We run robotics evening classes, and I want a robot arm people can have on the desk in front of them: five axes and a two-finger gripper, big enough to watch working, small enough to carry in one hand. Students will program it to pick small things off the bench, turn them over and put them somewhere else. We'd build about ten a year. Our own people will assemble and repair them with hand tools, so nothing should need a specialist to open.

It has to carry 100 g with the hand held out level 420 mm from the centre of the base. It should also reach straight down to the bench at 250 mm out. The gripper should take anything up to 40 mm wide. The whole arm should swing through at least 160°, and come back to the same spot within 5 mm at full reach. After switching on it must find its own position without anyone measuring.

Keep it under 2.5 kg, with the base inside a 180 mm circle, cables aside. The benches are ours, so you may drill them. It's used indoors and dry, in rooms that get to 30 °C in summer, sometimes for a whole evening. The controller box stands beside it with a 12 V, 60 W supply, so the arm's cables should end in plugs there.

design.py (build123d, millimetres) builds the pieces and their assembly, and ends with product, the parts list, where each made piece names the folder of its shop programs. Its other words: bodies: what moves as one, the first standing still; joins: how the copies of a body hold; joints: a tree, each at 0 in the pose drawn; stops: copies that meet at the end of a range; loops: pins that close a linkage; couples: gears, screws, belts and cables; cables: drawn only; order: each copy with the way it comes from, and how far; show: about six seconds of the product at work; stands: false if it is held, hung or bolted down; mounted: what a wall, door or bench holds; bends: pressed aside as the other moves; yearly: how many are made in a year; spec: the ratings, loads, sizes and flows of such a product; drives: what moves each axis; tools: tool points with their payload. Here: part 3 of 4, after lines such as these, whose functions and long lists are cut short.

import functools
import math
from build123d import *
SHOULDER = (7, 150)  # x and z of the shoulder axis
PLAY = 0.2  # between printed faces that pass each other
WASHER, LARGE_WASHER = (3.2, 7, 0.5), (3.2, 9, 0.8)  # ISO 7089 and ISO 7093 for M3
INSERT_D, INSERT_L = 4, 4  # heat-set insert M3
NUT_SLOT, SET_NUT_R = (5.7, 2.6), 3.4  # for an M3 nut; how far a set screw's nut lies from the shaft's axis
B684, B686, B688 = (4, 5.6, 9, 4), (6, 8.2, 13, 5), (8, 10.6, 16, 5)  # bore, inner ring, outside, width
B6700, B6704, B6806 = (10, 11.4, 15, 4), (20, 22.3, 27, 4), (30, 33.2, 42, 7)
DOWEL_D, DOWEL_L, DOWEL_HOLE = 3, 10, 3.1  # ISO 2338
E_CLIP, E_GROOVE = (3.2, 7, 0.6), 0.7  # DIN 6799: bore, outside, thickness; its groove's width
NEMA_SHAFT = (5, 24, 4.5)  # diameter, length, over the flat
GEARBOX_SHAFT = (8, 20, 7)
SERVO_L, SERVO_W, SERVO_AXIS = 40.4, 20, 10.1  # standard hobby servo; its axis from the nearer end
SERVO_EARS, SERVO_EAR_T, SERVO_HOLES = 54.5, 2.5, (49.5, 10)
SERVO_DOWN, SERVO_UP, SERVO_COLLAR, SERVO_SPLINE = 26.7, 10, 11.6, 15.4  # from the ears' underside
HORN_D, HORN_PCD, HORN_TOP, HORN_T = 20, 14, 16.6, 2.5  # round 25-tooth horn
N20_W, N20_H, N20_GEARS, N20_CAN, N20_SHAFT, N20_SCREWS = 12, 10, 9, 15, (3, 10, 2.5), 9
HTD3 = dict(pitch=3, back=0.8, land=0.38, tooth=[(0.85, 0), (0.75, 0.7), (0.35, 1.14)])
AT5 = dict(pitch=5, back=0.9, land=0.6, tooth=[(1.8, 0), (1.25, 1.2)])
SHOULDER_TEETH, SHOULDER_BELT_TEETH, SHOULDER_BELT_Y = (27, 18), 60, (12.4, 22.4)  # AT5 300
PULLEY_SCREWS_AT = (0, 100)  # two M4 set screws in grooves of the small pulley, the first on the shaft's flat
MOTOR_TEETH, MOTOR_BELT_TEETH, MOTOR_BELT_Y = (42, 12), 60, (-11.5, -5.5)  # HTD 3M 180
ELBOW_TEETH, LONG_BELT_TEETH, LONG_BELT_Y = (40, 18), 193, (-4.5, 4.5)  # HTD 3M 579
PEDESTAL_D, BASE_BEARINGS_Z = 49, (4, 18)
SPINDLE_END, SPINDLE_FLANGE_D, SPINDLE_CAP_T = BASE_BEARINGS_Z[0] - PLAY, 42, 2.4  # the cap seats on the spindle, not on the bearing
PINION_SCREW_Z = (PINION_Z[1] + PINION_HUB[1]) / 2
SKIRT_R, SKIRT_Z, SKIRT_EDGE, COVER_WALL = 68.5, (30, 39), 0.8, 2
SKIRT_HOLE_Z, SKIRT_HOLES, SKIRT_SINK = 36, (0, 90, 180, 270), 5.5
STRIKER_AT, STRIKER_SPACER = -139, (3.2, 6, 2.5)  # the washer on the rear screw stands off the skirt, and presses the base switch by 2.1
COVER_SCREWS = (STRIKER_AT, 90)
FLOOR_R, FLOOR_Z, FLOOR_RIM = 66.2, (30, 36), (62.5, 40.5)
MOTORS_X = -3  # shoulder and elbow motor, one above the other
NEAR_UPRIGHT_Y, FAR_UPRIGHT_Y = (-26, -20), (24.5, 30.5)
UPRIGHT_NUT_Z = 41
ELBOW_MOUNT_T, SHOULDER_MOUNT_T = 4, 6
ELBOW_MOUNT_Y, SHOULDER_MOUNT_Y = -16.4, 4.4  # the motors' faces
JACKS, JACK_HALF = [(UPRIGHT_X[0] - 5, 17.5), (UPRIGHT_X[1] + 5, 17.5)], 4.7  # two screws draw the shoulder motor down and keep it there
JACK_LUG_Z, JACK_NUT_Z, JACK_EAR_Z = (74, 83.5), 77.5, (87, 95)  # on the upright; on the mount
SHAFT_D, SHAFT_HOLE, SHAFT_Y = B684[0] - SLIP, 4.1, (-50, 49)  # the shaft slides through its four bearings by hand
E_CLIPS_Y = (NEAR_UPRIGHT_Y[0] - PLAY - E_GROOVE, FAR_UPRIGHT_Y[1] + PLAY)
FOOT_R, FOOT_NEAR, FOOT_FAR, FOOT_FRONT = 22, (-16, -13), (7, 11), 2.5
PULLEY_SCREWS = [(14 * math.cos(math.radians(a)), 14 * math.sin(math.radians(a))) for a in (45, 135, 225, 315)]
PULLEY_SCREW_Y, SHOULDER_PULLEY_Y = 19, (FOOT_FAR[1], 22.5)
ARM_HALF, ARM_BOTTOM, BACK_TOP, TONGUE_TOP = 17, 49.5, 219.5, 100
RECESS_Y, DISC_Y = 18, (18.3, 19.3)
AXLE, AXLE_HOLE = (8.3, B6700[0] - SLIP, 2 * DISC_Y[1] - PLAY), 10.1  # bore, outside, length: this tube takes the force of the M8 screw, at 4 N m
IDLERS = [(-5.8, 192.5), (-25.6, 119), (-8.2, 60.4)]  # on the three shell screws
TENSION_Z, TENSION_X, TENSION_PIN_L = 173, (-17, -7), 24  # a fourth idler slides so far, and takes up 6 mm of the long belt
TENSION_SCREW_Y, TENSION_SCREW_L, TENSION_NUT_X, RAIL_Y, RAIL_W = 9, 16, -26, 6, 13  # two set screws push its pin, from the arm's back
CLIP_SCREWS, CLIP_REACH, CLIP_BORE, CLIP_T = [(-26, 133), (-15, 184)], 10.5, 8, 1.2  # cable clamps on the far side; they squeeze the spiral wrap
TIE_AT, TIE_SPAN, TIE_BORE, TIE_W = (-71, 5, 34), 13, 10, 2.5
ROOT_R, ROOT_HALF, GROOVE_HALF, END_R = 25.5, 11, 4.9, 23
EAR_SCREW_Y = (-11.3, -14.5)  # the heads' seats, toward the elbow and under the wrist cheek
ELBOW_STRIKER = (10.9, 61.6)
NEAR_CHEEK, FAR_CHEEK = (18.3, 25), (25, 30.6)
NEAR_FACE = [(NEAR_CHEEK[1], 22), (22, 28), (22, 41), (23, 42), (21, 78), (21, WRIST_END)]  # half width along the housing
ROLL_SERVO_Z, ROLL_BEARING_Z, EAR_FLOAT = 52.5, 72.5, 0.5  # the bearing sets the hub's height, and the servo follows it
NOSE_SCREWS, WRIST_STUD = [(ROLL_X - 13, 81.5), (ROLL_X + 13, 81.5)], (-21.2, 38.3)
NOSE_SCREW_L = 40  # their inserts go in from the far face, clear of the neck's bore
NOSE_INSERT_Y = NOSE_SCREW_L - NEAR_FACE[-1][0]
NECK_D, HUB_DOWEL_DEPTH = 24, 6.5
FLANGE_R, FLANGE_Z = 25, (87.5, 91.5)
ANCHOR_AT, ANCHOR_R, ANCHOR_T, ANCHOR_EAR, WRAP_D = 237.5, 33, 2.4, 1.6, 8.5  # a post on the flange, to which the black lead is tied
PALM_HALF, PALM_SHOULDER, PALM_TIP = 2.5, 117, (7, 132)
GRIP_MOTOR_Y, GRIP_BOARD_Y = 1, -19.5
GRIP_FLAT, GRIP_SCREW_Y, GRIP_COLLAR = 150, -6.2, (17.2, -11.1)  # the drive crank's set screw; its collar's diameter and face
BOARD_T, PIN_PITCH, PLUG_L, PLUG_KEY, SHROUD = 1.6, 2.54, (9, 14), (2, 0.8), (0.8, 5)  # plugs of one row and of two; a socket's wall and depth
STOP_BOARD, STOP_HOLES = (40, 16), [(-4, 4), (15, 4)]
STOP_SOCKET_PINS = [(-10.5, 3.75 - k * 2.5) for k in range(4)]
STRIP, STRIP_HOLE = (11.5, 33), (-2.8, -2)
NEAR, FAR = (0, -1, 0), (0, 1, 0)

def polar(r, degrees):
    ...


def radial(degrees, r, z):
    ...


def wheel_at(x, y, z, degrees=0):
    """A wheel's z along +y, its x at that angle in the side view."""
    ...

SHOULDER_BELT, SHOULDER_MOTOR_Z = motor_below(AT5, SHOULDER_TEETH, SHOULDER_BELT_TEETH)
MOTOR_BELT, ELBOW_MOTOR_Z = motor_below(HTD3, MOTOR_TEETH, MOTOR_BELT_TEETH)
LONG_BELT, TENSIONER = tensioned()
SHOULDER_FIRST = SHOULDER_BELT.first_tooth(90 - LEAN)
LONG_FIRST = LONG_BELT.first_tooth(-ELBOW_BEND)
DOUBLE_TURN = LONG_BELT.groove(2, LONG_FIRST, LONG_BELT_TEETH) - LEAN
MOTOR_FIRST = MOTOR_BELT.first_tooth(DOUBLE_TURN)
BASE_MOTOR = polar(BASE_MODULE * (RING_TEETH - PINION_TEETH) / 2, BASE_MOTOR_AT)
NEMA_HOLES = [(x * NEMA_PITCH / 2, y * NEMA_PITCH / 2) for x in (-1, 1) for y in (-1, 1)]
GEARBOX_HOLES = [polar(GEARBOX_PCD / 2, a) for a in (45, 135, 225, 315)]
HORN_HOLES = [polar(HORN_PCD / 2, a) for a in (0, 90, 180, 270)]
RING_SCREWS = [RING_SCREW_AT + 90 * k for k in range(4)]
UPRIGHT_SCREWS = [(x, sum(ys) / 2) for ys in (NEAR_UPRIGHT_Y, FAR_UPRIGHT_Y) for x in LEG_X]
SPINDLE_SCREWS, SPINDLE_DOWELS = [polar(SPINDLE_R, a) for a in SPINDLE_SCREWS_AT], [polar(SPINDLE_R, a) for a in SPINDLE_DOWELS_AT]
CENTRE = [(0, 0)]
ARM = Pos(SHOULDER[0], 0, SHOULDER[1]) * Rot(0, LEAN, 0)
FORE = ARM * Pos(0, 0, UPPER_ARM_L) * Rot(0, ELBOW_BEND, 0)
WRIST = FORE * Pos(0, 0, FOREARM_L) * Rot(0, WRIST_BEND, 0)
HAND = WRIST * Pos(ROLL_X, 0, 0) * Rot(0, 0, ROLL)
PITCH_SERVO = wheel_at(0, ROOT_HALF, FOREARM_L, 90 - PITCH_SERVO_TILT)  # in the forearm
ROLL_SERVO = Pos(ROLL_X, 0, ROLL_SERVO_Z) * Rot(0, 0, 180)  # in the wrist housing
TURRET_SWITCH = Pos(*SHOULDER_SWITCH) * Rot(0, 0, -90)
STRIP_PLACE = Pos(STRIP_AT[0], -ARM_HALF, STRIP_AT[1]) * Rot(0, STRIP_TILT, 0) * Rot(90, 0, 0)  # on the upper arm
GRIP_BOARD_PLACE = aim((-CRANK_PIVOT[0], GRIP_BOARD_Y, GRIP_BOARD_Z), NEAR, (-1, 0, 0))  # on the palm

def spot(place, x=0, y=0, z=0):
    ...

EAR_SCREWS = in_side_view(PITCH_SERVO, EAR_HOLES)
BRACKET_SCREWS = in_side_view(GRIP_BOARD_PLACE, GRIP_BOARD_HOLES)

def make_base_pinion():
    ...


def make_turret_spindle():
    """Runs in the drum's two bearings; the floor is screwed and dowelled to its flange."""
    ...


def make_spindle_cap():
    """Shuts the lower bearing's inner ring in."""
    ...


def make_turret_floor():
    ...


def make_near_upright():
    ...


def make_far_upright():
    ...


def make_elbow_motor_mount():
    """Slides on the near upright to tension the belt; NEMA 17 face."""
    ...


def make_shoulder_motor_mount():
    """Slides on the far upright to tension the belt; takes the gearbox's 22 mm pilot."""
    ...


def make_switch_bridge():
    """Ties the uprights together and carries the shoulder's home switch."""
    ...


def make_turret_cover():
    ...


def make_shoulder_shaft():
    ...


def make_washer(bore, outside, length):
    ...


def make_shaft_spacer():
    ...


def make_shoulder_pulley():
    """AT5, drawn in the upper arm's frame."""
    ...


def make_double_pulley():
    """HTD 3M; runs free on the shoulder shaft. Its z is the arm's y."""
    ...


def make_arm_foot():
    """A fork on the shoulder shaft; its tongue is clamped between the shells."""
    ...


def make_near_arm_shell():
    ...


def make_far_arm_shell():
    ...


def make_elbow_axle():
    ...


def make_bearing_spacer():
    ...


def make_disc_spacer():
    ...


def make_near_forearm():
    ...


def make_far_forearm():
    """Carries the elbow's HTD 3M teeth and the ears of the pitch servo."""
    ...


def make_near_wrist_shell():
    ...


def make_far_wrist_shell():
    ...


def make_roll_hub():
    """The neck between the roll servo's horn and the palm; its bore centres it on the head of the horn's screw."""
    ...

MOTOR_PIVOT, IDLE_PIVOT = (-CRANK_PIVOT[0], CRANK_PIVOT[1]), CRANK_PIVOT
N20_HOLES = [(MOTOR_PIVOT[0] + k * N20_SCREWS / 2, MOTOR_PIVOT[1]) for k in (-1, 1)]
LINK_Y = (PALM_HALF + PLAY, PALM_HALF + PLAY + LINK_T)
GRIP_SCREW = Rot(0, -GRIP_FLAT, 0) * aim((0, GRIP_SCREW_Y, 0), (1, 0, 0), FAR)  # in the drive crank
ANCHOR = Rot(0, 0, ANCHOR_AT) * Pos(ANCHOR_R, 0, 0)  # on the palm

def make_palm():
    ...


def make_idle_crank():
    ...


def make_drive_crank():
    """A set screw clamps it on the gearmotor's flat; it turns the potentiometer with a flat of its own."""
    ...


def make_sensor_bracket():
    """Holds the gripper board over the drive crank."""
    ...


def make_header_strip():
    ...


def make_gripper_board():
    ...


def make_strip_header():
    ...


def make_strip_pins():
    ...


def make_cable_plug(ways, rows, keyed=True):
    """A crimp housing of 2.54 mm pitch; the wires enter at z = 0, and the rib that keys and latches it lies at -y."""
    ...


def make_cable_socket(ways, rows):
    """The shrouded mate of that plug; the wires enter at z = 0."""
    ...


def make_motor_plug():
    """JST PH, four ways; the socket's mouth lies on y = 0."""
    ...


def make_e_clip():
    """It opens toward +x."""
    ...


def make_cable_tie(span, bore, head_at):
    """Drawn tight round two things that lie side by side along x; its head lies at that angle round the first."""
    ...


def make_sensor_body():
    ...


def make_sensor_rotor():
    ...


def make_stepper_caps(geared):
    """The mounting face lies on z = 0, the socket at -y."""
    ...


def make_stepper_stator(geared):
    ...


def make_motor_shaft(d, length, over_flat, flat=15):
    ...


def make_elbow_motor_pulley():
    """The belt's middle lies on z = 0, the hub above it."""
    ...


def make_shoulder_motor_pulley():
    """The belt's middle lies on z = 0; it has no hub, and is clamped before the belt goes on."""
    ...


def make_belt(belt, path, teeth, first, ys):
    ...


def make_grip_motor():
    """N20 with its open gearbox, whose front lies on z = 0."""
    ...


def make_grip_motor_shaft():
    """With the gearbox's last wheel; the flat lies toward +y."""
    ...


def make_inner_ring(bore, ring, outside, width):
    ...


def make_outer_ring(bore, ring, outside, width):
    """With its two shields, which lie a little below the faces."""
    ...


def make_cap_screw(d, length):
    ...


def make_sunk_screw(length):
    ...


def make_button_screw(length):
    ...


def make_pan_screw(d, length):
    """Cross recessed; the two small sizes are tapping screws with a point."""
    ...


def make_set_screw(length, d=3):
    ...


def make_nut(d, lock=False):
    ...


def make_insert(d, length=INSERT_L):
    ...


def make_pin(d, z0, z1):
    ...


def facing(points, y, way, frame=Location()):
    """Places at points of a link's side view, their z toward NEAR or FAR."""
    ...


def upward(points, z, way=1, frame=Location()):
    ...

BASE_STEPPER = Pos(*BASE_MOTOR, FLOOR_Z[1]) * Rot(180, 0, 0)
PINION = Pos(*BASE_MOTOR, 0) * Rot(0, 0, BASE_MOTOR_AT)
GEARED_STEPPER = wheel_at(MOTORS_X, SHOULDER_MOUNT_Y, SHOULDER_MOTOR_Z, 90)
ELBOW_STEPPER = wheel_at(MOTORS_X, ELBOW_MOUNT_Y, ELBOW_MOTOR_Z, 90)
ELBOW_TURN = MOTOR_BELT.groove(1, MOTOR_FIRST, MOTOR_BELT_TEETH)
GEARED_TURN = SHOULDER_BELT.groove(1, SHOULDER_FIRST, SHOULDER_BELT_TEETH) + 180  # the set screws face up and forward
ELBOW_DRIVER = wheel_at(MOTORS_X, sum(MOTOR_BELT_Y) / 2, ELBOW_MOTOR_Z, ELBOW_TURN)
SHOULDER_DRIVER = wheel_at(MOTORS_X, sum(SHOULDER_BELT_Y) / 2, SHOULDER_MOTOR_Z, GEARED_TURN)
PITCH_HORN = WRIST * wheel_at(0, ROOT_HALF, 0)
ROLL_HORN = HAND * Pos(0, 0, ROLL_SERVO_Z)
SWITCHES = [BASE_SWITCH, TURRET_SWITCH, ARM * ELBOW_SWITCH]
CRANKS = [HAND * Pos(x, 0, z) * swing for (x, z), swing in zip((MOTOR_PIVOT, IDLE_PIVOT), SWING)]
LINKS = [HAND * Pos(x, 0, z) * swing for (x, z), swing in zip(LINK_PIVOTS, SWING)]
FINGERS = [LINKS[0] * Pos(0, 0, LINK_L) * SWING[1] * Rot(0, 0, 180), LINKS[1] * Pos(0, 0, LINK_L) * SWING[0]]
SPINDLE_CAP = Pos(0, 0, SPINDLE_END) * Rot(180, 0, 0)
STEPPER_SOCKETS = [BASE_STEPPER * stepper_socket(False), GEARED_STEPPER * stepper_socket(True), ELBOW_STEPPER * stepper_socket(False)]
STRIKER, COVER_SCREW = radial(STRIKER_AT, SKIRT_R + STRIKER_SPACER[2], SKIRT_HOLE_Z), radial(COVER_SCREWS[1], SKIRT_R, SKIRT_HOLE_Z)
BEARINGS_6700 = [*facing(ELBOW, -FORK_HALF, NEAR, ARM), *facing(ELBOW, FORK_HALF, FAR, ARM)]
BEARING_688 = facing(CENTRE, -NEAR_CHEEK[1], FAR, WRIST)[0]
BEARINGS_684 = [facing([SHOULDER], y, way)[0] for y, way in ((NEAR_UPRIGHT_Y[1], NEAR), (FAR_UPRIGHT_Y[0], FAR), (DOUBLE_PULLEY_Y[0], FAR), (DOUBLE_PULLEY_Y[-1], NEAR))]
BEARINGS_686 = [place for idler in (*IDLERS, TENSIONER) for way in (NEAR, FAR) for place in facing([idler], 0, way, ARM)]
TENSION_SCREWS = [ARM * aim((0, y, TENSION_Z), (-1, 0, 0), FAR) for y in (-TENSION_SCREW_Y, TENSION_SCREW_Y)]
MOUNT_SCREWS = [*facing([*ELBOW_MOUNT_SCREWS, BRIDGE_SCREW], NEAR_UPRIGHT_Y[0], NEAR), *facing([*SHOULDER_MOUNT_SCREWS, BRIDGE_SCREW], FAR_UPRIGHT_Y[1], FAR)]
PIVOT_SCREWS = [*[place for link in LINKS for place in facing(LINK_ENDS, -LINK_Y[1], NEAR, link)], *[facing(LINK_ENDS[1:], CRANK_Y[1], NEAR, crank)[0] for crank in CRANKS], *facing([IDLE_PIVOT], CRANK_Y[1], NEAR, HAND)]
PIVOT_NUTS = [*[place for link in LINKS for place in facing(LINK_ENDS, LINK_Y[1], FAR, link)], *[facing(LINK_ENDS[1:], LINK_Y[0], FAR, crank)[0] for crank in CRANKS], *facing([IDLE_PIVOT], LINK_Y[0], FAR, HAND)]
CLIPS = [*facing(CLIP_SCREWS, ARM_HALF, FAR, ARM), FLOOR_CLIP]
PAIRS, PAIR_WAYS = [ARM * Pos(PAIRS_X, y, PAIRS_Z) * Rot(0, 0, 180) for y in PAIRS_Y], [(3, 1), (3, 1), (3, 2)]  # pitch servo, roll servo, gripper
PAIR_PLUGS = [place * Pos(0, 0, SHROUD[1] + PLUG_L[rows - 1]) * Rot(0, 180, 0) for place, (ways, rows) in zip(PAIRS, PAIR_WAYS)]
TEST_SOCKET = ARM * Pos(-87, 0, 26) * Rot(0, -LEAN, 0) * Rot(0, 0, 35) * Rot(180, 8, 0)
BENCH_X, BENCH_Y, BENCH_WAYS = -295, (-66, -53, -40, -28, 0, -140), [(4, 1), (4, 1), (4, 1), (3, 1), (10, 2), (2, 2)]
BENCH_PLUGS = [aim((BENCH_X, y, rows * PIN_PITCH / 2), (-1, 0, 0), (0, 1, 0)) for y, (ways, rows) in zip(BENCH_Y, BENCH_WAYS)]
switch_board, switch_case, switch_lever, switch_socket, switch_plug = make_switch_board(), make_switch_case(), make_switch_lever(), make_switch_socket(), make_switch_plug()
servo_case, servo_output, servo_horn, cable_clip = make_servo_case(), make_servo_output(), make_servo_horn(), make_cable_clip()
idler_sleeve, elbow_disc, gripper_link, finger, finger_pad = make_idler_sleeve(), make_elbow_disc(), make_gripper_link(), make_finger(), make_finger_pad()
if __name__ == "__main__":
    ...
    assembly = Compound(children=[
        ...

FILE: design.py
        *[Pos(0, 0, z) * make_inner_ring(*B6806) for z in BASE_BEARINGS_Z],  # Base bearing inner
        *[Pos(0, 0, z) * make_outer_ring(*B6806) for z in BASE_BEARINGS_Z],  # Base bearing outer
        # turret
        Location() * make_turret_floor(),  # Turret floor-1
        Location() * make_turret_spindle(),  # Turret spindle-1
        SPINDLE_CAP * make_spindle_cap(),  # Spindle cap-1
        *[place * make_insert(3) for place in (*upward(SPINDLE_SCREWS, FLOOR_Z[0]), SPINDLE_CAP)],  # Spindle insert
        *[place * make_sunk_screw(10) for place in (*upward(SPINDLE_SCREWS, FLOOR_Z[1]), SPINDLE_CAP * Pos(0, 0, SPINDLE_CAP_T))],  # Spindle screw
        *[place * make_pin(DOWEL_D, 0, DOWEL_L) for place in upward(SPINDLE_DOWELS, FLOOR_Z[0] - DOWEL_L / 2)],  # Dowel
        *[place * make_stepper_caps(False) for place in (BASE_STEPPER, ELBOW_STEPPER)],  # Stepper caps
        *[place * make_stepper_stator(False) for place in (BASE_STEPPER, ELBOW_STEPPER)],  # Stepper stator
        PINION * Pos(0, 0, FLOOR_Z[1]) * Rot(180, 0, 0) * make_motor_shaft(*NEMA_SHAFT),  # Stepper shaft-1
        wheel_at(MOTORS_X, ELBOW_MOUNT_Y, ELBOW_MOTOR_Z, ELBOW_TURN) * make_motor_shaft(*NEMA_SHAFT),  # Stepper shaft-2
        GEARED_STEPPER * make_stepper_caps(True),  # Geared stepper case-1
        GEARED_STEPPER * make_stepper_stator(True),  # Geared stepper stator-1
        wheel_at(MOTORS_X, SHOULDER_MOUNT_Y, SHOULDER_MOTOR_Z, GEARED_TURN) * make_motor_shaft(*GEARBOX_SHAFT),  # Geared stepper shaft-1
        *[place * make_motor_plug() for place in STEPPER_SOCKETS],  # Motor plug
        PINION * make_base_pinion(),  # Base pinion-1
        ELBOW_DRIVER * make_elbow_motor_pulley(),  # Elbow motor pulley-1
        SHOULDER_DRIVER * make_shoulder_motor_pulley(),  # Shoulder motor pulley-1
        PINION * radial(0, 7, PINION_SCREW_Z) * make_set_screw(5),  # Set screw-1
        PINION * radial(0, SET_NUT_R, PINION_SCREW_Z) * Rot(0, 0, 90) * make_nut(3),  # Set screw nut-1
        ELBOW_DRIVER * radial(0, 7, 7.5) * make_set_screw(5),  # Set screw-2
        *[SHOULDER_DRIVER * radial(a, r + 8, 0) * make_set_screw(8, 4) for a, r in zip(PULLEY_SCREWS_AT, (GEARBOX_SHAFT[2] - GEARBOX_SHAFT[0] / 2, GEARBOX_SHAFT[0] / 2))],  # Pulley screw
        *[place * make_sunk_screw(10) for place in upward(NEMA_HOLES, FLOOR_Z[0], -1, Pos(*BASE_MOTOR))],  # Base motor screw
        *[place * make_sunk_screw(8) for place in upward(NEMA_HOLES, ELBOW_MOUNT_T, 1, ELBOW_STEPPER)],  # Motor screw
        *[place * make_sunk_screw(10) for place in upward(GEARBOX_HOLES, SHOULDER_MOUNT_T, 1, GEARED_STEPPER)],  # Gearbox screw
        Location() * make_near_upright(),  # Near upright-1
        Location() * make_far_upright(),  # Far upright-1
        *[place * make_sunk_screw(16) for place in upward(UPRIGHT_SCREWS, FLOOR_Z[0], -1)],  # Upright screw
        *[place * Rot(0, 0, 90) * make_nut(3) for place in upward(UPRIGHT_SCREWS, UPRIGHT_NUT_Z)],  # Nut M3
        Location() * make_elbow_motor_mount(),  # Elbow motor mount-1
        Location() * make_shoulder_motor_mount(),  # Shoulder motor mount-1
        Location() * make_switch_bridge(),  # Switch bridge-1
        *[place * Pos(0, 0, NEAR_UPRIGHT_Y[0] - NEAR_UPRIGHT_Y[1]) * make_insert(3) for place in MOUNT_SCREWS],  # Insert M3
        *[place * make_washer(*LARGE_WASHER) for place in MOUNT_SCREWS],  # Large washer
        *[place * Pos(0, 0, LARGE_WASHER[2]) * make_cap_screw(3, 12) for place in MOUNT_SCREWS],  # Mount screw
        *[place * Rot(0, 0, 90) * make_nut(3) for place in upward(JACKS, JACK_NUT_Z)],  # Jack nut
        *[place * make_cap_screw(3, 20) for place in upward(JACKS, JACK_EAR_Z[1])],  # Jack screw
        Location() * make_turret_cover(),  # Turret cover-1
        *[radial(a, FLOOR_R - 0.1, SKIRT_HOLE_Z) * make_insert(3) for a in COVER_SCREWS],  # Insert M3
        *[place * make_washer(*LARGE_WASHER) for place in (STRIKER, COVER_SCREW)],  # Large washer
        radial(STRIKER_AT, SKIRT_R, SKIRT_HOLE_Z) * make_washer(*STRIKER_SPACER),  # Striker spacer-1
        STRIKER * Pos(0, 0, LARGE_WASHER[2]) * make_button_screw(10),  # Striker screw-1
        COVER_SCREW * Pos(0, 0, LARGE_WASHER[2]) * make_button_screw(8),  # Cover screw-1
        # shoulder
        wheel_at(SHOULDER[0], SHAFT_Y[0], SHOULDER[1]) * make_shoulder_shaft(),  # Shoulder shaft-1
        *[place * make_inner_ring(*B684) for place in BEARINGS_684],  # Bearing 684 inner
        *[place * make_outer_ring(*B684) for place in BEARINGS_684],  # Bearing 684 outer
        *[place * Pos(0, 0, B684[3]) * make_shaft_spacer() for place in BEARINGS_684[:2]],  # Shaft spacer
        *[wheel_at(SHOULDER[0], y + (E_GROOVE - E_CLIP[2]) / 2, SHOULDER[1], -90) * make_e_clip() for y in E_CLIPS_Y],  # Shaft clip
        ARM * make_arm_foot(),  # Arm foot-1
        ARM * make_shoulder_pulley(),  # Shoulder pulley-1
        *[place * make_insert(3) for place in facing(PULLEY_SCREWS, FOOT_FAR[1], FAR, ARM)],  # Insert M3
        *[place * make_cap_screw(3, 12) for place in facing(PULLEY_SCREWS, PULLEY_SCREW_Y, FAR, ARM)],  # Cap screw M3x12
        wheel_at(SHOULDER[0], 0, SHOULDER[1], DOUBLE_TURN) * make_double_pulley(),  # Double pulley-1
        Location() * make_belt(AT5, SHOULDER_BELT, SHOULDER_BELT_TEETH, SHOULDER_FIRST, SHOULDER_BELT_Y),  # Shoulder belt-1
        Location() * make_belt(HTD3, MOTOR_BELT, MOTOR_BELT_TEETH, MOTOR_FIRST, MOTOR_BELT_Y),  # Elbow motor belt-1
        # upper arm
        ARM * make_belt(HTD3, LONG_BELT, LONG_BELT_TEETH, LONG_FIRST, LONG_BELT_Y),  # Elbow belt-1

        ARM * make_near_arm_shell(),  # Near arm shell-1
        ARM * make_far_arm_shell(),  # Far arm shell-1
        *[place * idler_sleeve for place in facing(IDLERS, ARM_HALF, NEAR, ARM)],  # Idler sleeve
        facing([TENSIONER], -TENSION_PIN_L / 2, FAR, ARM)[0] * make_pin(B686[0], 0, TENSION_PIN_L),  # Tension pin-1
        *[place * Pos(0, 0, B686[0] / 2 - TENSIONER[0] + TENSION_SCREW_L) * make_set_screw(TENSION_SCREW_L) for place in TENSION_SCREWS],  # Tension screw
        *[place * Pos(0, 0, -TENSION_NUT_X) * Rot(180, 0, 0) * make_nut(3) for place in TENSION_SCREWS],  # Tension nut
        *[place * make_inner_ring(*B686) for place in BEARINGS_686],  # Idler bearing inner
        *[place * make_outer_ring(*B686) for place in BEARINGS_686],  # Idler bearing outer
        *[place * make_pan_screw(4, 40) for place in facing(IDLERS, -ARM_HALF, NEAR, ARM)],  # Shell screw
        *[place * make_nut(4, True) for place in facing(IDLERS, ARM_HALF, FAR, ARM)],  # Lock nut M4
        # elbow and forearm
        *[place * make_inner_ring(*B6700) for place in BEARINGS_6700],  # Elbow bearing inner
        *[place * make_outer_ring(*B6700) for place in BEARINGS_6700],  # Elbow bearing outer
        facing(CENTRE, -AXLE[2] / 2, FAR, FORE)[0] * make_elbow_axle(),  # Elbow axle-1
        *[facing(CENTRE, way[1] * ROOT_HALF, way, FORE)[0] * make_bearing_spacer() for way in (NEAR, FAR)],  # Bearing spacer
        *[place * Pos(0, 0, B6700[3]) * make_disc_spacer() for place in BEARINGS_6700],  # Disc spacer
        *[facing(CENTRE, way[1] * DISC_Y[0], way, FORE)[0] * elbow_disc for way in (NEAR, FAR)],  # Elbow disc
        facing(CENTRE, -DISC_Y[1], NEAR, FORE)[0] * make_cap_screw(8, 50),  # Elbow screw-1
        facing(CENTRE, DISC_Y[1], FAR, FORE)[0] * make_nut(8, True),  # Lock nut M8-1
        FORE * make_near_forearm(),  # Near forearm-1
        FORE * make_far_forearm(),  # Far forearm-1
        *[place * make_cap_screw(3, 30) for place in facing(EAR_SCREWS[:2], EAR_SCREW_Y[0], NEAR, FORE)],  # Forearm screw
        *[place * make_cap_screw(3, 35) for place in facing(EAR_SCREWS[2:], EAR_SCREW_Y[1], NEAR, FORE)],  # Long forearm screw
        *[place * make_washer(*WASHER) for place in facing(EAR_SCREWS, ROOT_HALF + SERVO_EAR_T, FAR, FORE)],  # Washer M3
        *[place * make_nut(3, True) for place in facing(EAR_SCREWS, ROOT_HALF + SERVO_EAR_T + WASHER[2], FAR, FORE)],  # Lock nut M3
        facing([ELBOW_STRIKER], ROOT_HALF, FAR, FORE)[0] * make_insert(3),  # Insert M3
        facing([ELBOW_STRIKER], ROOT_HALF, FAR, FORE)[0] * make_nut(3),  # Nut M3
        facing([ELBOW_STRIKER], ARM_HALF + 2.5, FAR, FORE)[0] * make_cap_screw(3, 12),  # Cap screw M3x12
        # wrist
        *[place * servo_case for place in (FORE * PITCH_SERVO, WRIST * ROLL_SERVO)],  # Servo case
        *[place * servo_output for place in (PITCH_HORN, ROLL_HORN)],  # Servo output
        *[place * servo_horn for place in (PITCH_HORN, ROLL_HORN)],  # Servo horn
        *[place * Pos(0, 0, HORN_TOP) * make_button_screw(5) for place in (PITCH_HORN, ROLL_HORN)],  # Spline screw
        *[place * make_button_screw(6) for place in facing(HORN_HOLES, FAR_CHEEK[1], FAR, WRIST)],  # Horn screw
        BEARING_688 * make_inner_ring(*B688),  # Bearing 688 inner-1
        BEARING_688 * make_outer_ring(*B688),  # Bearing 688 outer-1
        WRIST * make_near_wrist_shell(),  # Near wrist shell-1
        WRIST * make_far_wrist_shell(),  # Far wrist shell-1
        *[place * make_insert(3) for place in (*facing(NOSE_SCREWS, NOSE_INSERT_Y, FAR, WRIST), *facing([WRIST_STUD], 0, NEAR, WRIST))],  # Insert M3
        *[place * make_cap_screw(3, NOSE_SCREW_L) for place in facing(NOSE_SCREWS, -NEAR_FACE[-1][0], NEAR, WRIST)],  # Cap screw M3x40
        facing([WRIST_STUD], INSERT_L - 30.5, NEAR, WRIST)[0] * make_pin(3, -30, 0),  # Wrist stud-1
        facing([WRIST_STUD], -NEAR_FACE[1][0], NEAR, WRIST)[0] * make_nut(3, True),  # Lock nut M3
        HAND * Pos(0, 0, ROLL_BEARING_Z) * make_inner_ring(*B6704),  # Roll bearing inner-1
        HAND * Pos(0, 0, ROLL_BEARING_Z) * make_outer_ring(*B6704),  # Roll bearing outer-1
        HAND * make_roll_hub(),  # Roll hub-1
        *[place * make_pin(DOWEL_D, 0, DOWEL_L) for place in upward(HORN_HOLES[::2], FLANGE_Z[0] - HUB_DOWEL_DEPTH, 1, HAND)],  # Dowel
        # gripper
        HAND * make_palm(),  # Palm-1
        *[place * make_cap_screw(3, 25) for place in upward(HORN_HOLES[1::2], FLANGE_Z[1], 1, HAND)],  # Cap screw M3x25
        facing([MOTOR_PIVOT], GRIP_MOTOR_Y, NEAR, HAND)[0] * make_grip_motor(),  # Grip motor-1
        facing(CENTRE, GRIP_MOTOR_Y, NEAR, CRANKS[0])[0] * Rot(0, 0, GRIP_FLAT - 90) * make_grip_motor_shaft(),  # Grip motor shaft-1
        *[place * make_cap_screw(1.6, 3) for place in facing(N20_HOLES, 1.7 - PALM_HALF, NEAR, HAND)],  # Grip motor screw
        CRANKS[0] * make_drive_crank(),  # Drive crank-1
        CRANKS[0] * GRIP_SCREW * Pos(0, 0, N20_SHAFT[2] - N20_SHAFT[0] / 2 + 5) * make_set_screw(5),  # Set screw-3
        CRANKS[0] * GRIP_SCREW * Pos(0, 0, SET_NUT_R) * make_nut(3),  # Set screw nut-2
        CRANKS[1] * make_idle_crank(),  # Idle crank-1
        *[link * Pos(0, y, 0) * gripper_link for link in LINKS for y in (-LINK_Y[1], LINK_Y[0])],  # Gripper link
        *[place * finger for place in FINGERS],  # Finger
        *[facing(CENTRE, PALM_HALF, NEAR, place)[0] * finger_pad for place in FINGERS],  # Finger pad
        *[place * make_cap_screw(3, 16) for place in PIVOT_SCREWS[0:4:2] + PIVOT_SCREWS[4:6]],  # Pivot screw
        *[place * make_cap_screw(3, 16) for place in PIVOT_SCREWS[1:4:2] + PIVOT_SCREWS[6:]],  # Black pivot screw
        *[place * make_nut(3, True) for place in PIVOT_NUTS],  # Lock nut M3
        HAND * make_sensor_bracket(),  # Sensor bracket-1
        HAND * GRIP_BOARD_PLACE * make_gripper_board(),  # Gripper board-1
        facing([MOTOR_PIVOT], GRIP_BOARD_Y, FAR, HAND)[0] * make_sensor_body(),  # Grip potentiometer-1
        facing(CENTRE, GRIP_BOARD_Y, FAR, CRANKS[0])[0] * make_sensor_rotor(),  # Grip potentiometer rotor-1
        *[place * make_insert(2) for place in facing(BRACKET_SCREWS, -PALM_HALF, NEAR, HAND)],  # Insert M2
        *[place * make_cap_screw(2, 25) for place in facing(BRACKET_SCREWS, GRIP_BOARD_Y - BOARD_T, NEAR, HAND)],  # Bracket screw
        # switches and plugs
        *[place * switch_board for place in SWITCHES],  # Switch board
        *[place * switch_case for place in SWITCHES],  # Home switch
        *[place * switch_lever for place in SWITCHES],  # Home switch lever
        *[place * switch_socket for place in SWITCHES],  # Switch socket
        *[place * switch_plug for place in SWITCHES],  # Switch plug
        *[place * Pos(*STOP_HOLES[0], BOARD_T) * make_pan_screw(2.9, 8) for place in SWITCHES],  # Board screw
        TURRET_SWITCH * Pos(*STOP_HOLES[1], BOARD_T) * make_pan_screw(2.9, 8),  # Board screw
        *[place * Pos(0, 0, CLIP_T) * make_pan_screw(2.9, 8) for place in CLIPS],  # Board screw
        *[place * cable_clip for place in CLIPS],  # Cable clamp
        ARM * STRIP_PLACE * make_header_strip(),  # Header strip-1
        ARM * STRIP_PLACE * make_strip_header(),  # Header bar-1
        ARM * STRIP_PLACE * make_strip_pins(),  # Header pins-1
        ARM * STRIP_PLACE * Pos(*STRIP_HOLE, BOARD_T) * make_pan_screw(2.2, 6.5),  # Strip screw-1
        ARM * Pos(*TIE_AT) * Rot(0, 25, 0) * Rot(0, 0, 60) * make_cable_tie(TIE_SPAN, TIE_BORE, 180),  # Cable tie-1
        HAND * ANCHOR * Pos(-ANCHOR_T / 2, 0, FLANGE_Z[0] + ANCHOR_EAR + TIE_W / 2) * Rot(0, 0, 180) * make_cable_tie(ANCHOR_T, WRAP_D + PLAY, 260),  # Palm cable tie-1
        TEST_SOCKET * make_cable_plug(6, 1, False),  # Test socket-1
        *[place * make_cable_socket(*PAIR_WAYS[0]) for place in PAIRS[:2]],  # Servo lead socket
        *[place * make_cable_plug(*PAIR_WAYS[0]) for place in PAIR_PLUGS[:2]],  # Servo lead plug
        PAIRS[2] * make_cable_socket(*PAIR_WAYS[2]),  # Gripper lead socket-1
        PAIR_PLUGS[2] * make_cable_plug(*PAIR_WAYS[2]),  # Gripper lead plug-1
        *[place * make_cable_plug(*BENCH_WAYS[0]) for place in BENCH_PLUGS[:3]],  # Driver plug
        BENCH_PLUGS[3] * make_cable_plug(*BENCH_WAYS[3]),  # Shoulder switch plug-1
        BENCH_PLUGS[4] * make_cable_plug(*BENCH_WAYS[4]),  # Controller plug-1
        BENCH_PLUGS[5] * make_cable_plug(*BENCH_WAYS[5]),  # Base switch plug-1
    ])


# ================================================================ product
def each(name, *numbers):
    """Copies by number; a pair in brackets is a run."""
    return [f"{name}-{k}" for item in numbers or (1,) for k in (range(item[0], item[1] + 1) if isinstance(item, tuple) else (item,))]


def way(place, x=0, y=0, z=0):
    return [b - a for a, b in zip(spot(place), spot(place, x, y, z))]


def made(name, material, finish):
    return {name: {"folder": name.lower().replace(" ", "_"), "material": material, "finish": finish}}


def unit(bought, parts):
    return {name: {"bought": bought, "material": material, "finish": finish, "grams": grams, **more} for name, material, finish, grams, more in parts}


def tapped(d, pitch, points, z0, z1):
    return {"threads": [{"male": False, "d": d, "pitch": pitch, "from": [x, y, z0], "to": [x, y, z1]} for x, y in points]}


def cross_threads(d, pitch, angles, radii, z):
    return {"threads": [{"male": False, "d": d, "pitch": pitch, "from": [*polar(radii[0], a), z], "to": [*polar(radii[1], a), z]} for a in angles]}


def ring_pair(name, k):
    return [f"{name} inner-{k}", f"{name} outer-{k}"]


def switch(k):
    return [f"{name}-{k}" for name in ("Switch board", "Home switch", "Home switch lever", "Switch socket", "Switch plug", "Board screw")]


def hinge(name, on, moves, place, axis=FAR, limits=None, pose=0, **more):
    return {"name": name, "type": "hinge", "on": on, "moves": moves, "at": spot(place), "axis": way(place, *axis), **({"range": [v - pose for v in limits]} if limits else {}), **more}


def put(copies, place=Location(), x=0, y=0, z=0, travel=30):
    return {"put": [copies] if isinstance(copies, str) else copies, **({"from": way(place, x, y, z), "travel": travel} if x or y or z else {})}


def group(name, steps, *args, **kwargs):
    return [{"group": name, "steps": steps}, put("@" + name, *args, **kwargs)]


def switch_steps(k):
    place = SWITCHES[k - 1]
    return [*group(f"switch {k}", [put(each("Switch board", k)), put(each("Home switch", k) + each("Home switch lever", k), place, z=1), put(each("Switch socket", k), place, z=1), put(each("Switch plug", k), place, x=-1, travel=12)], place, z=1),
            put(each("Board screw", k), place, z=1)]


def on(body, frame, *points):
    """Points of a cable's way, given in a frame of that body."""
    return [(body, Vector(*spot(frame, *point))) for point in points]


def headings(points):
    runs = [(b[1] - a[1]).normalized() for a, b in zip(points, points[1:])]
    return [runs[0], *[(a + b).normalized() for a, b in zip(runs, runs[1:])], runs[-1]]


def laid(trunk, r, phase, twist=60):
    """One wire's way in a twisted bundle, r from its middle."""
    strand, across = [], headings(trunk)[0].cross(Vector(1, 2, 3))
    for k, ((body, at), head) in enumerate(zip(trunk, headings(trunk))):
        across, (u, v) = (across - head * across.dot(head)).normalized(), polar(r, phase + k * twist)
        strand.append((body, at + across * u + head.cross(across) * v))
    return strand


def coil(x, y, r, hand):
    """A spare turn on the bench, entered toward +x at that point; it lies to the left (1) or the right (-1), and climbs over itself."""
    return on("base", Pos(x, y + hand * r, 0), *[(*polar(r, hand * (a - 90)), 5 + max(a - 180, 0) / 15) for a in range(0, 360, 60)])


def cable(d, finish, points):
    return {"d": d, "finish": finish, "through": [[body, list(at), list(head)] for (body, at), head in zip(points, headings(points))]}


def lead(d, colours, starts, route, ends, r=None):
    """The cores of one lead, each from its own start along a route to its own end."""
    colours = colours.split()
    return [cable(d, WIRE[colour], start + laid(route, r or 0.7 * d, 360 * k / len(colours), 40) + end) for k, (colour, start, end) in enumerate(zip(colours, starts, ends))]


def out_of(body, place, ways, rows):
    """The first stretch of each core behind a plug."""
    pins = [((k // rows - (ways - 1) / 2) * PIN_PITCH, (k % rows - (rows - 1) / 2) * PIN_PITCH) for k in range(ways * rows)]
    return [on(body, place, (x, y, 0), (0.9 * x, y, -4)) for x, y in pins]


def from_bench(plug, first=0):
    return out_of("base", BENCH_PLUGS[plug], *BENCH_WAYS[plug])[first:]


def into_pair(k):
    return [stretch[::-1] for stretch in out_of("upper arm", PAIRS[k], *PAIR_WAYS[k])]


def from_pair(k):
    return out_of("upper arm", PAIR_PLUGS[k], *PAIR_WAYS[k])


def into_stepper(k):
    return [on("turret", STEPPER_SOCKETS[k], (x, -5, 0), (x, -2, 0)) for x in (-3, -1, 1, 3)]


def through_clip(body, k, *ys):
    return on(body, CLIPS[k], *[(-CLIP_REACH, y, CLIP_BORE / 2 + CLIP_T) for y in ys])


def into_servo(body, place):
    return [on(body, place, (SERVO_AXIS + 1, y, 4 - SERVO_DOWN), (SERVO_AXIS - 1.5, y, 4 - SERVO_DOWN)) for y in (-1.2, 0, 1.2)]


def into_switch(body, place):
    return [on(body, place, (-25.5, y, 5), (-22.2, y, 4.7)) for x, y in (STOP_SOCKET_PINS[pin] for pin in (3, 2, 0))]


WORLD = Location()
WHITE, BLACK, PALE = "#e9e6df plastic", "#1b1b1d plastic", "#cfcac4 plastic"
IDLER_BODIES = ["top idler", "back idler", "foot idler", "tension idler"]

# Set screws, upright screws and every screw that goes into a stepper are ordered with a dry locking patch, as liquid thread lock can crack the ASA pieces.
# Screws that go into the gripper's motor, a servo or a horn take medium thread lock.
PIECES = {
    **made("Base drum", "PLA", BLACK), **made("Base gear", "PETG", BLACK), **made("Base pinion", "ASA", WHITE), **made("Turret spindle", "PETG", WHITE), **made("Spindle cap", "PETG", WHITE),
    **made("Turret floor", "ASA", WHITE), **made("Near upright", "PETG", WHITE), **made("Far upright", "PETG", WHITE), **made("Elbow motor mount", "ASA", WHITE),
    **made("Shoulder motor mount", "ASA", WHITE), **made("Switch bridge", "PETG", WHITE), **made("Turret cover", "PLA", WHITE),
    **made("Shoulder shaft", "hardened shaft steel", "steel"), **made("Bearing spacer", "brass C360", "brass"), **made("Disc spacer", "brass C360", "brass"),
    **made("Shaft spacer", "brass C360", "brass"), **made("Idler sleeve", "brass C360", "brass"), **made("Elbow axle", "brass C360", "brass"),
    **made("Arm foot", "PETG", WHITE), **made("Shoulder pulley", "PETG", BLACK), **made("Double pulley", "PETG", "#8c8c8c plastic"),
    **made("Near arm shell", "PLA", WHITE), **made("Far arm shell", "PLA", WHITE), **made("Elbow disc", "PETG", PALE),
    **made("Near forearm", "PLA", BLACK), **made("Far forearm", "PLA", BLACK), **made("Near wrist shell", "PLA", BLACK), **made("Far wrist shell", "PLA", BLACK),
    **made("Roll hub", "PETG", BLACK), **made("Palm", "PLA", BLACK), **made("Drive crank", "PETG", BLACK), **made("Idle crank", "PETG", BLACK),
    **made("Gripper link", "PLA", BLACK), **made("Finger", "PLA", BLACK), **made("Finger pad", "rubber NR", "black rubber"), **made("Sensor bracket", "PLA", BLACK),
    **made("Switch board", "FR4", "#b3202a plastic"), **made("Gripper board", "FR4", "#b3202a plastic"), **made("Header strip", "FR4", "#9a6a30 plastic"),
    **unit("NEMA stepper motor 17, 42 x 34, D shaft 5, 0.26 N m at 1.3 A", [
        ("Stepper caps", "die-cast aluminium", "aluminium", 53, tapped(3, 0.5, NEMA_HOLES, 0, -4.5)), ("Stepper stator", "laminated steel", "black paint", 163, {}), ("Stepper shaft", "stainless steel 303", "ground steel", 4, {})]),
    **unit("geared stepper motor NEMA 17, 42 x 25, 1.4 A, 3 N m at the D shaft 8 of its planetary gearbox", [
        ("Geared stepper case", "steel", "aluminium", 283, tapped(3, 0.5, GEARBOX_HOLES, 0, -4.5)), ("Geared stepper stator", "laminated steel", "black paint", 95, {}), ("Geared stepper shaft", "steel", "ground steel", 12, {})]),
    **unit("hobby servo standard 60 g, digital, 270 deg, 2 N m", [
        ("Servo case", "pa6, glass-filled", "black plastic", 56, {}), ("Servo output", "brass", "brass", 1.2, tapped(3, 0.5, CENTRE, SERVO_SPLINE, SERVO_SPLINE - 4.8))]),
    **unit("round servo horn 25 teeth, 20 mm, four M3", [("Servo horn", "aluminium 6061", "aluminium", 2.3, tapped(3, 0.5, HORN_HOLES, HORN_TOP, HORN_TOP - HORN_T))]),
    **unit("micro metal gear motor N20, 6 V, 15 rpm", [
        ("Grip motor", "steel", "zinc steel", 8.5, tapped(1.6, 0.35, [(k * N20_SCREWS / 2, 0) for k in (-1, 1)], 0, -1.5)), ("Grip motor shaft", "steel", "steel", 1.5, {})]),
    **unit("hollow-shaft potentiometer 10k, 11 x 11, D bore 4", [("Grip potentiometer", "pbt", "black plastic", 0.3, {}), ("Grip potentiometer rotor", "pbt", "white plastic", 0.05, {})]),
    **unit("ball bearing 6806, 30 x 42 x 7, shielded", [("Base bearing inner", "bearing steel 100Cr6", "ground steel", 9, {}), ("Base bearing outer", "bearing steel 100Cr6", "ground steel", 16, {})]),
    **unit("ball bearing 6700, 10 x 15 x 4, shielded", [("Elbow bearing inner", "bearing steel 100Cr6", "ground steel", 0.7, {}), ("Elbow bearing outer", "bearing steel 100Cr6", "ground steel", 1.3, {})]),
    **unit("ball bearing 6704, 20 x 27 x 4", [("Roll bearing inner", "bearing steel 100Cr6", "ground steel", 2.3, {}), ("Roll bearing outer", "bearing steel 100Cr6", "ground steel", 3.6, {})]),
    **unit("timing pulley HTD 3M, 12 teeth, 6 mm belt, bore 5", [("Elbow motor pulley", "aluminium 6061", "aluminium", 4, cross_threads(3, 0.5, [0], (2.5, 6.5), 7.5))]),
    **unit("timing pulley AT5, 18 teeth, 10 mm belt, bore 8", [("Shoulder motor pulley", "aluminium 6061", "aluminium", 18, cross_threads(4, 0.7, PULLEY_SCREWS_AT, (4, 12.4), 0))]),
    **unit("timing belt AT5, 5 mm pitch, 10 wide, endless, 300 long, 60 teeth", [("Shoulder belt", "rubber", "black rubber", 10, {"flexible": True})]),
    **unit("timing belt HTD 3M, 3 mm pitch, 6 wide, endless, 180 long, 60 teeth", [("Elbow motor belt", "rubber", "black rubber", 2.7, {"flexible": True})]),
    **unit("timing belt HTD 3M, 3 mm pitch, 9 wide, endless, 579 long, 193 teeth", [("Elbow belt", "rubber", "black rubber", 13, {"flexible": True})]),
    **unit("subminiature microswitch with lever, 13 x 6, 3 A, PCB, angled", [("Home switch", "pbt", "black plastic", 0.5, {}), ("Home switch lever", "stainless steel 301", "stainless steel", 0.1, {"flexible": True})]),
    **unit("board socket JST XH, 4 ways, side entry", [("Switch socket", "pa66", "white plastic", 0.5, {})]),
    **unit("cable plug JST XH, 4 ways", [("Switch plug", "pa66", "white plastic", 0.4, {})]),
    **unit("angled pin header, 6 ways at 2.54 mm, keyed by a pulled pin", [("Header bar", "pbt", "black plastic", 0.2, {}), ("Header pins", "brass", "gold", 0.3, {})]),
    **unit("cable socket, 6 ways at 2.54 mm, keyed", [("Test socket", "pbt", "black plastic", 0.7, {})]),
    **unit("cable plug JST PH, 4 ways, 2 A", [("Motor plug", "pa66", "white plastic", 0.2, {})]),
    **{name: {"bought": f"keyed cable {kind}, 2.54 mm pitch, 3 A, latching", "material": "pbt", "finish": "black plastic", "grams": grams} for name, kind, grams in (
        ("Controller plug", "plug 2x10", 2.5), ("Base switch plug", "plug 2x2", 0.7), ("Driver plug", "plug 1x4", 0.5), ("Shoulder switch plug", "plug 1x3", 0.4),
        ("Servo lead plug", "plug 1x3", 0.4), ("Servo lead socket", "socket 1x3", 0.5), ("Gripper lead plug", "plug 2x3", 0.9), ("Gripper lead socket", "socket 2x3", 0.8))},
    **unit("nylon cable clamp for a bundle of 8 mm, screw 3", [("Cable clamp", "pa66", "black plastic", 0.5, {})]),
    **unit("nylon cable tie 2.5 wide, round two bundles, cut short", [("Cable tie", "pa66", "black plastic", 0.2, {})]),
    **unit("nylon cable tie 2.5 wide, round one bundle, cut short", [("Palm cable tie", "pa66", "black plastic", 0.1, {})]),
    **unit("nylon spacer 3.2 x 6 x 2.5", [("Striker spacer", "pa66", "white plastic", 0.06, {})]),
    **unit("large washer 3.2 x 9 x 0.8, ISO 7093", [("Large washer", "steel", "zinc steel", 0.35, {})]),
    **{f"{name} {ring}": {"bought": f"BEARING {size}"} for name, size in (("Bearing 688", 688), ("Bearing 684", 684), ("Idler bearing", 686)) for ring in ("inner", "outer")},
    **{name: {"bought": size} for name, size in {
        "Insert M3": "INSERT M3x4", "Insert M2": "INSERT M2x4", "Bench insert": "INSERT M5x8", "Spindle insert": "INSERT M3x4", "Lock nut M8": "ISO7040 M8", "Lock nut M4": "ISO10511 M4",
        "Lock nut M3": "ISO10511 M3", "Nut M3": "ISO4032 M3", "Washer M3": "ISO7089 M3", "Set screw": "ISO4026 M3x5", "Set screw nut": "ISO4032 M3", "Base motor screw": "ISO10642 M3x10",
        "Motor screw": "ISO10642 M3x8", "Upright screw": "ISO10642 M3x16", "Mount screw": "ISO4762 M3x12", "Cap screw M3x12": "ISO4762 M3x12",
        "Spindle screw": "ISO10642 M3x10", "Gearbox screw": "ISO10642 M3x10", "Pulley screw": "ISO4026 M4x8", "Jack screw": "ISO4762 M3x20", "Jack nut": "ISO4032 M3",
        "Shaft clip": "DIN6799 3.2", "Tension pin": "ISO2338 6x24", "Tension screw": "ISO4026 M3x16", "Tension nut": "ISO4032 M3",
        "Dowel": "ISO2338 3x10", "Shell screw": "ISO7045 M4x40", "Horn screw": "ISO7380 M3x6", "Spline screw": "ISO7380 M3x5", "Wrist stud": "ROD M3x30",
        "Grip motor screw": "ISO4762 M1.6x3", "Bracket screw": "ISO4762 M2x25", "Board screw": "TAPPING 2.9x8", "Strip screw": "TAPPING 2.2x6.5"}.items()},
    **{name: {"bought": size, "finish": "stainless steel"} for name, size in {"Cover screw": "ISO7380 M3x8", "Striker screw": "ISO7380 M3x10", "Cap screw M3x25": "ISO4762 M3x25", "Cap screw M3x40": "ISO4762 M3x40", "Elbow screw": "ISO4762 M8x50", "Pivot screw": "ISO4762 M3x16"}.items()},
    **{name: {"bought": size, "finish": "blackened steel"} for name, size in {"Gear screw": "ISO7380 M3x6", "Forearm screw": "ISO4762 M3x30", "Long forearm screw": "ISO4762 M3x35", "Black pivot screw": "ISO4762 M3x16"}.items()},
}

BODIES = {
    "base": each("Base drum"),
    "turret": [*each("Turret floor"), *each("Turret spindle"), *each("Spindle cap"), *each("Spindle insert", (1, 5)), *each("Spindle screw", (1, 5)), *each("Dowel", 1, 2), *each("Base bearing inner", 1, 2),
               *each("Stepper caps", 1, 2), *each("Stepper stator", 1, 2), *each("Geared stepper case"), *each("Geared stepper stator"), *each("Motor plug", (1, 3)),
               *each("Base motor screw", (1, 4)), *each("Motor screw", (1, 4)), *each("Gearbox screw", (1, 4)), *each("Jack screw", 1, 2), *each("Jack nut", 1, 2),
               *each("Near upright"), *each("Far upright"), *each("Upright screw", (1, 4)), *each("Nut M3", (1, 4)), *each("Elbow motor mount"), *each("Shoulder motor mount"), *each("Switch bridge"),
               *each("Insert M3", (5, 15)), *each("Large washer", (1, 11)), *each("Mount screw", (1, 9)), *each("Turret cover"), *each("Cover screw"), *each("Striker screw"), *each("Striker spacer"),
               *each("Bearing 684 outer", 1, 2), *each("Shoulder belt"), *each("Elbow motor belt"), *switch(2), *each("Board screw", 4, 7), *each("Cable clamp", 3)],
    "base rotor": [*each("Stepper shaft"), *each("Base pinion"), *each("Set screw"), *each("Set screw nut")],
    "shoulder rotor": [*each("Geared stepper shaft"), *each("Shoulder motor pulley"), *each("Pulley screw", 1, 2)],
    "elbow rotor": [*each("Stepper shaft", 2), *each("Elbow motor pulley"), *each("Set screw", 2)],
    "upper arm": [*each("Arm foot"), *each("Shoulder shaft"), *each("Bearing 684 inner", (1, 4)), *each("Shaft spacer", 1, 2), *each("Shaft clip", 1, 2), *each("Shoulder pulley"), *each("Insert M3", (16, 19)), *each("Cap screw M3x12", (1, 4)),
                  *each("Elbow belt"), *each("Near arm shell"), *each("Far arm shell"), *each("Idler sleeve", (1, 3)), *each("Idler bearing inner", (1, 8)), *each("Shell screw", (1, 3)), *each("Lock nut M4", (1, 3)),
                  *each("Tension pin"), *each("Tension screw", 1, 2), *each("Tension nut", 1, 2), *each("Elbow bearing outer", 1, 2), *switch(3),
                  *each("Header strip"), *each("Header bar"), *each("Header pins"), *each("Strip screw"), *each("Test socket"), *each("Cable clamp", 1, 2), *each("Cable tie"), *each("Board screw", 5, 6),
                  *each("Servo lead socket", 1, 2), *each("Servo lead plug", 1, 2), *each("Gripper lead socket"), *each("Gripper lead plug")],
    "double pulley": [*each("Double pulley"), *each("Bearing 684 outer", 3, 4)],
    **{body: each("Idler bearing outer", 2 * k + 1, 2 * k + 2) for k, body in enumerate(IDLER_BODIES)},
    "forearm": [*each("Far forearm"), *each("Near forearm"), *each("Elbow bearing inner", 1, 2), *each("Elbow axle"), *each("Bearing spacer", 1, 2), *each("Disc spacer", 1, 2),
                *each("Elbow disc", 1, 2), *each("Elbow screw"), *each("Lock nut M8"), *each("Bearing 688 inner"),
                *each("Forearm screw", 1, 2), *each("Long forearm screw", 1, 2), *each("Washer M3", (1, 4)), *each("Lock nut M3", (1, 4)), *each("Insert M3", 20), *each("Nut M3", 5), *each("Cap screw M3x12", 5), *each("Servo case")],
    "wrist": [*each("Far wrist shell"), *each("Near wrist shell"), *each("Servo output"), *each("Servo horn"), *each("Spline screw"), *each("Horn screw", (1, 4)), *each("Servo case", 2), *each("Bearing 688 outer"),
              *each("Insert M3", (21, 23)), *each("Cap screw M3x40", 1, 2), *each("Wrist stud"), *each("Lock nut M3", 5), *each("Roll bearing outer")],
    "palm": [*each("Palm"), *each("Roll hub"), *each("Dowel", 3, 4), *each("Roll bearing inner"), *each("Servo output", 2), *each("Servo horn", 2), *each("Spline screw", 2), *each("Cap screw M3x25", 1, 2), *each("Grip motor"),
             *each("Grip motor screw", 1, 2), *each("Black pivot screw", 3), *each("Lock nut M3", 12), *each("Sensor bracket"), *each("Gripper board"), *each("Grip potentiometer"), *each("Insert M2", 1, 2), *each("Bracket screw", 1, 2), *each("Palm cable tie")],
    "drive crank": [*each("Drive crank"), *each("Set screw", 3), *each("Set screw nut", 2), *each("Grip motor shaft"), *each("Grip potentiometer rotor"), *each("Pivot screw", 3), *each("Lock nut M3", 10)],
    "idle crank": [*each("Idle crank"), *each("Pivot screw", 4), *each("Lock nut M3", 11)],
    "drive link": [*each("Gripper link", 1, 2), *each("Pivot screw"), *each("Black pivot screw"), *each("Lock nut M3", 6, 7)],
    "idle link": [*each("Gripper link", 3, 4), *each("Pivot screw", 2), *each("Black pivot screw", 2), *each("Lock nut M3", 8, 9)],
    "drive finger": each("Finger") + each("Finger pad"),
    "idle finger": each("Finger", 2) + each("Finger pad", 2),
}

PRESSED = {
    "Base drum-1": each("Bench insert", (1, 4)) + each("Base bearing outer", 1, 2), "Turret spindle-1": each("Spindle insert", (1, 5)) + each("Base bearing inner", 1, 2),
    "Base gear-1": each("Insert M3", (1, 4)), "Elbow motor mount-1": each("Insert M3", (5, 8)), "Switch bridge-1": each("Insert M3", 9, 13), "Shoulder motor mount-1": each("Insert M3", (10, 12)),
    "Turret floor-1": each("Insert M3", 14, 15), "Arm foot-1": each("Insert M3", (16, 19)) + each("Idler sleeve", 3), "Far forearm-1": each("Insert M3", 20),
    "Far wrist shell-1": each("Insert M3", (21, 23)), "Palm-1": each("Insert M2", 1, 2), "Near upright-1": each("Bearing 684 outer"), "Far upright-1": each("Bearing 684 outer", 2),
    "Double pulley-1": each("Bearing 684 outer", 3, 4), "Near arm shell-1": each("Elbow bearing outer"), "Far arm shell-1": each("Elbow bearing outer", 2) + each("Idler sleeve", 1, 2),
    "Near wrist shell-1": each("Bearing 688 outer"), "Near forearm-1": each("Bearing 688 inner"), "Roll hub-1": each("Roll bearing inner"),
    "Tension pin-1": each("Idler bearing inner", 7, 8), "Header bar-1": each("Header pins"),
    "Stepper caps-1": each("Motor plug"), "Geared stepper case-1": each("Motor plug", 2), "Stepper caps-2": each("Motor plug", 3), "Gripper lead socket-1": each("Gripper lead plug"),
    **{f"Switch socket-{k}": each("Switch plug", k) for k in (1, 2, 3)}, **{f"Servo lead socket-{k}": each("Servo lead plug", k) for k in (1, 2)},
}
SOLDERED = {**{f"Switch board-{k}": each("Home switch", k) + each("Switch socket", k) for k in (1, 2, 3)}, "Header strip-1": each("Header pins"), "Gripper board-1": each("Grip potentiometer")}
GLUED = {f"Finger-{k}": each("Finger pad", k) for k in (1, 2)}

GRIPPER_STEPS = [
    put(each("Servo case", 2) + each("Servo output", 2)), put(each("Servo horn", 2), HAND, z=1), put(each("Spline screw", 2), HAND, z=1),
    *group("neck", [put("Roll hub-1"), put(ring_pair("Roll bearing", 1), HAND, z=-1), put(each("Dowel", 3, 4), HAND, z=1)], HAND, z=1),
    *group("palm", [put("Palm-1"), put(each("Insert M2", 1, 2), HAND, y=-1), put(["Grip motor-1", "Grip motor shaft-1"], HAND, y=1), put(each("Grip motor screw", 1, 2), HAND, y=-1)], HAND, z=1),
    put(each("Cap screw M3x25", 1, 2), HAND, z=1, travel=70),
    *group("crank", [put("Drive crank-1"), put("Set screw nut-2", HAND, y=1)], HAND, y=-1), put("Set screw-3", CRANKS[0] * GRIP_SCREW, z=1, travel=10), put("Idle crank-1", HAND, y=-1),
    put(each("Black pivot screw", 3), HAND, y=-1), put(each("Lock nut M3", 12), HAND, y=1),
    *[step for k in (1, 2) for step in group(f"finger {k}", [put(each("Finger", k)), put(each("Finger pad", k), FINGERS[k - 1], x=-1)], HAND, y=1)],
    put(each("Gripper link", 1, 3), HAND, y=-1), put(each("Gripper link", 2, 4), HAND, y=1), put(each("Pivot screw", (1, 4)) + each("Black pivot screw", 1, 2), HAND, y=-1), put(each("Lock nut M3", (6, 11)), HAND, y=1),
    put("Sensor bracket-1", HAND, y=-1), *group("servo amplifier", [put("Gripper board-1"), put(["Grip potentiometer-1", "Grip potentiometer rotor-1"], HAND, y=1)], HAND, y=-1), put(each("Bracket screw", 1, 2), HAND, y=-1),
]

FRAME_STEPS = [
    put("Turret floor-1"), *[put(each("Insert M3", 14 + k), radial(a, 0, 0), z=1) for k, a in enumerate(COVER_SCREWS)],
    *group("spindle", [put("Turret spindle-1"), put(each("Spindle insert", (1, 4)) + each("Dowel", 1, 2), z=1), put("Spindle insert-5", z=-1)], z=-1), put(each("Spindle screw", (1, 4)), z=1),
    put(["Stepper caps-1", "Stepper stator-1", "Stepper shaft-1"], z=1), put(each("Base motor screw", (1, 4)), z=-1), *group("pinion", [put("Base pinion-1"), put("Set screw nut-1", z=1)], z=-1),
    put("Set screw-1", PINION, x=1, travel=8),
    *group("shoulder drive", [
        put("Shoulder motor mount-1"), put(each("Insert M3", (10, 12)), y=1), put(["Geared stepper case-1", "Geared stepper stator-1", "Geared stepper shaft-1"], y=-1), put(each("Gearbox screw", (1, 4)), y=1),
        put("Shoulder motor pulley-1", y=1), *[put(each("Pulley screw", 1 + k), SHOULDER_DRIVER * radial(a, 0, 0), z=1, travel=12) for k, a in enumerate(PULLEY_SCREWS_AT)],
        *group("far upright", [put("Far upright-1"), put(ring_pair("Bearing 684", 2), y=-1), put(each("Nut M3", 3, 4), y=1), put(each("Jack nut", 1, 2), y=-1)], y=1),
        put(each("Large washer", (6, 8)), y=1), put(each("Mount screw", (6, 8)), y=1), put(each("Jack screw", 1, 2), z=1)], z=1, travel=60),
    *group("elbow drive", [
        put("Elbow motor mount-1"), put(each("Insert M3", (5, 8)), y=-1), put(["Stepper caps-2", "Stepper stator-2", "Stepper shaft-2"], y=-1), put(each("Motor screw", (1, 4)), y=1),
        put("Elbow motor pulley-1", y=1), put("Set screw-2", ELBOW_DRIVER, x=1, travel=8),
        *group("near upright", [put("Near upright-1"), put(ring_pair("Bearing 684", 1), y=1), put(each("Nut M3", 1, 2), y=-1)], z=1, travel=100), put(each("Large washer", (1, 4)), y=-1), put(each("Mount screw", (1, 4)), y=-1)], z=1, travel=130),
    put(each("Upright screw", (1, 4)), z=-1),
    *group("bridge", [put("Switch bridge-1"), put(each("Insert M3", 9), y=-1), put(each("Insert M3", 13), y=1)], z=1),
    put(each("Large washer", 5), y=-1), put(each("Mount screw", 5), y=-1), put(each("Large washer", 9), y=1), put(each("Mount screw", 9), y=1),
]
ORDER = [
    put("Base drum-1"), put(each("Bench insert", (1, 4)), z=-1), put(ring_pair("Base bearing", 2), z=1),
    *group("ring gear", [put("Base gear-1"), *[put(each("Insert M3", 1 + k), radial(a, 0, 0), z=1) for k, a in enumerate(RING_SCREWS)]], z=1),
    *[put(each("Gear screw", 1 + k), radial(a, 0, 0), z=1) for k, a in enumerate(RING_SCREWS)],
    *group("turret frame", FRAME_STEPS, z=1, travel=40), put(ring_pair("Base bearing", 1), z=-1), put("Spindle cap-1", z=-1), put("Spindle screw-5", z=-1),
    *group("foot", [
        put("Arm foot-1"), put(each("Insert M3", (16, 19)), y=1), put("Shoulder pulley-1", y=1), put(each("Cap screw M3x12", (1, 4)), y=1),
        *group("double pulley", [put("Double pulley-1"), put(ring_pair("Bearing 684", 3), y=-1), put(ring_pair("Bearing 684", 4), y=1)], ARM, x=1, travel=50)], z=1, travel=50),
    *[{"put": each(belt), "in_place": "threaded"} for belt in ("Shoulder belt", "Elbow motor belt", "Elbow belt")],  # endless: looped on their wheels as the foot goes in
    put("Shoulder shaft-1", y=-1, travel=85), put("Shaft spacer-1", y=-1), put("Shaft spacer-2", y=1), put(each("Shaft clip", 1, 2), z=1, travel=10),
    # The turret's leads are plugged in and clamped, and their free ends go out through the cover's hole before it comes down.
    *switch_steps(2), put("Board screw-4", z=1), *[put(each("Motor plug", 1 + k), place, y=-1, travel=6) for k, place in enumerate(STEPPER_SOCKETS)], put("Cable clamp-3", z=1), put("Board screw-7", z=1),
    put("Turret cover-1", z=1, travel=230), put("Large washer-11", COVER_SCREW, z=1), put("Cover screw-1", COVER_SCREW, z=1),
    put("Striker spacer-1", STRIKER, z=1), put("Large washer-10", STRIKER, z=1), put("Striker screw-1", STRIKER, z=1), *switch_steps(1),
    *group("foot idler", [put(ring_pair("Idler bearing", 5)), put(ring_pair("Idler bearing", 6), y=1)], ARM, x=1, travel=40), put("Idler sleeve-3", y=-1, travel=40),
    *group("far shell", [
        put("Far arm shell-1"), put(ring_pair("Elbow bearing", 2), y=-1), put(each("Idler sleeve", 1, 2), y=-1), *[put(ring_pair("Idler bearing", k), y=-1) for k in (2, 1, 4, 3)],
        put("Tension nut-2", y=-1), put("Tension screw-2", ARM, x=-1),
        *group("tensioner", [put("Tension pin-1"), put(ring_pair("Idler bearing", 7), y=-1), put(ring_pair("Idler bearing", 8), y=1)], y=-1), *switch_steps(3)], y=1, travel=40),
    # The axle goes in first and carries what follows. The long belt is laid round the idlers and the far half's teeth; only then does the near half close the groove.
    put("Elbow axle-1", y=-1), put("Bearing spacer-2", y=-1, travel=35),
    *group("far forearm", [put("Far forearm-1"), put("Insert M3-20", y=1), put("Nut M3-5", y=1), put("Cap screw M3x12-5", y=1)], y=-1, travel=45),
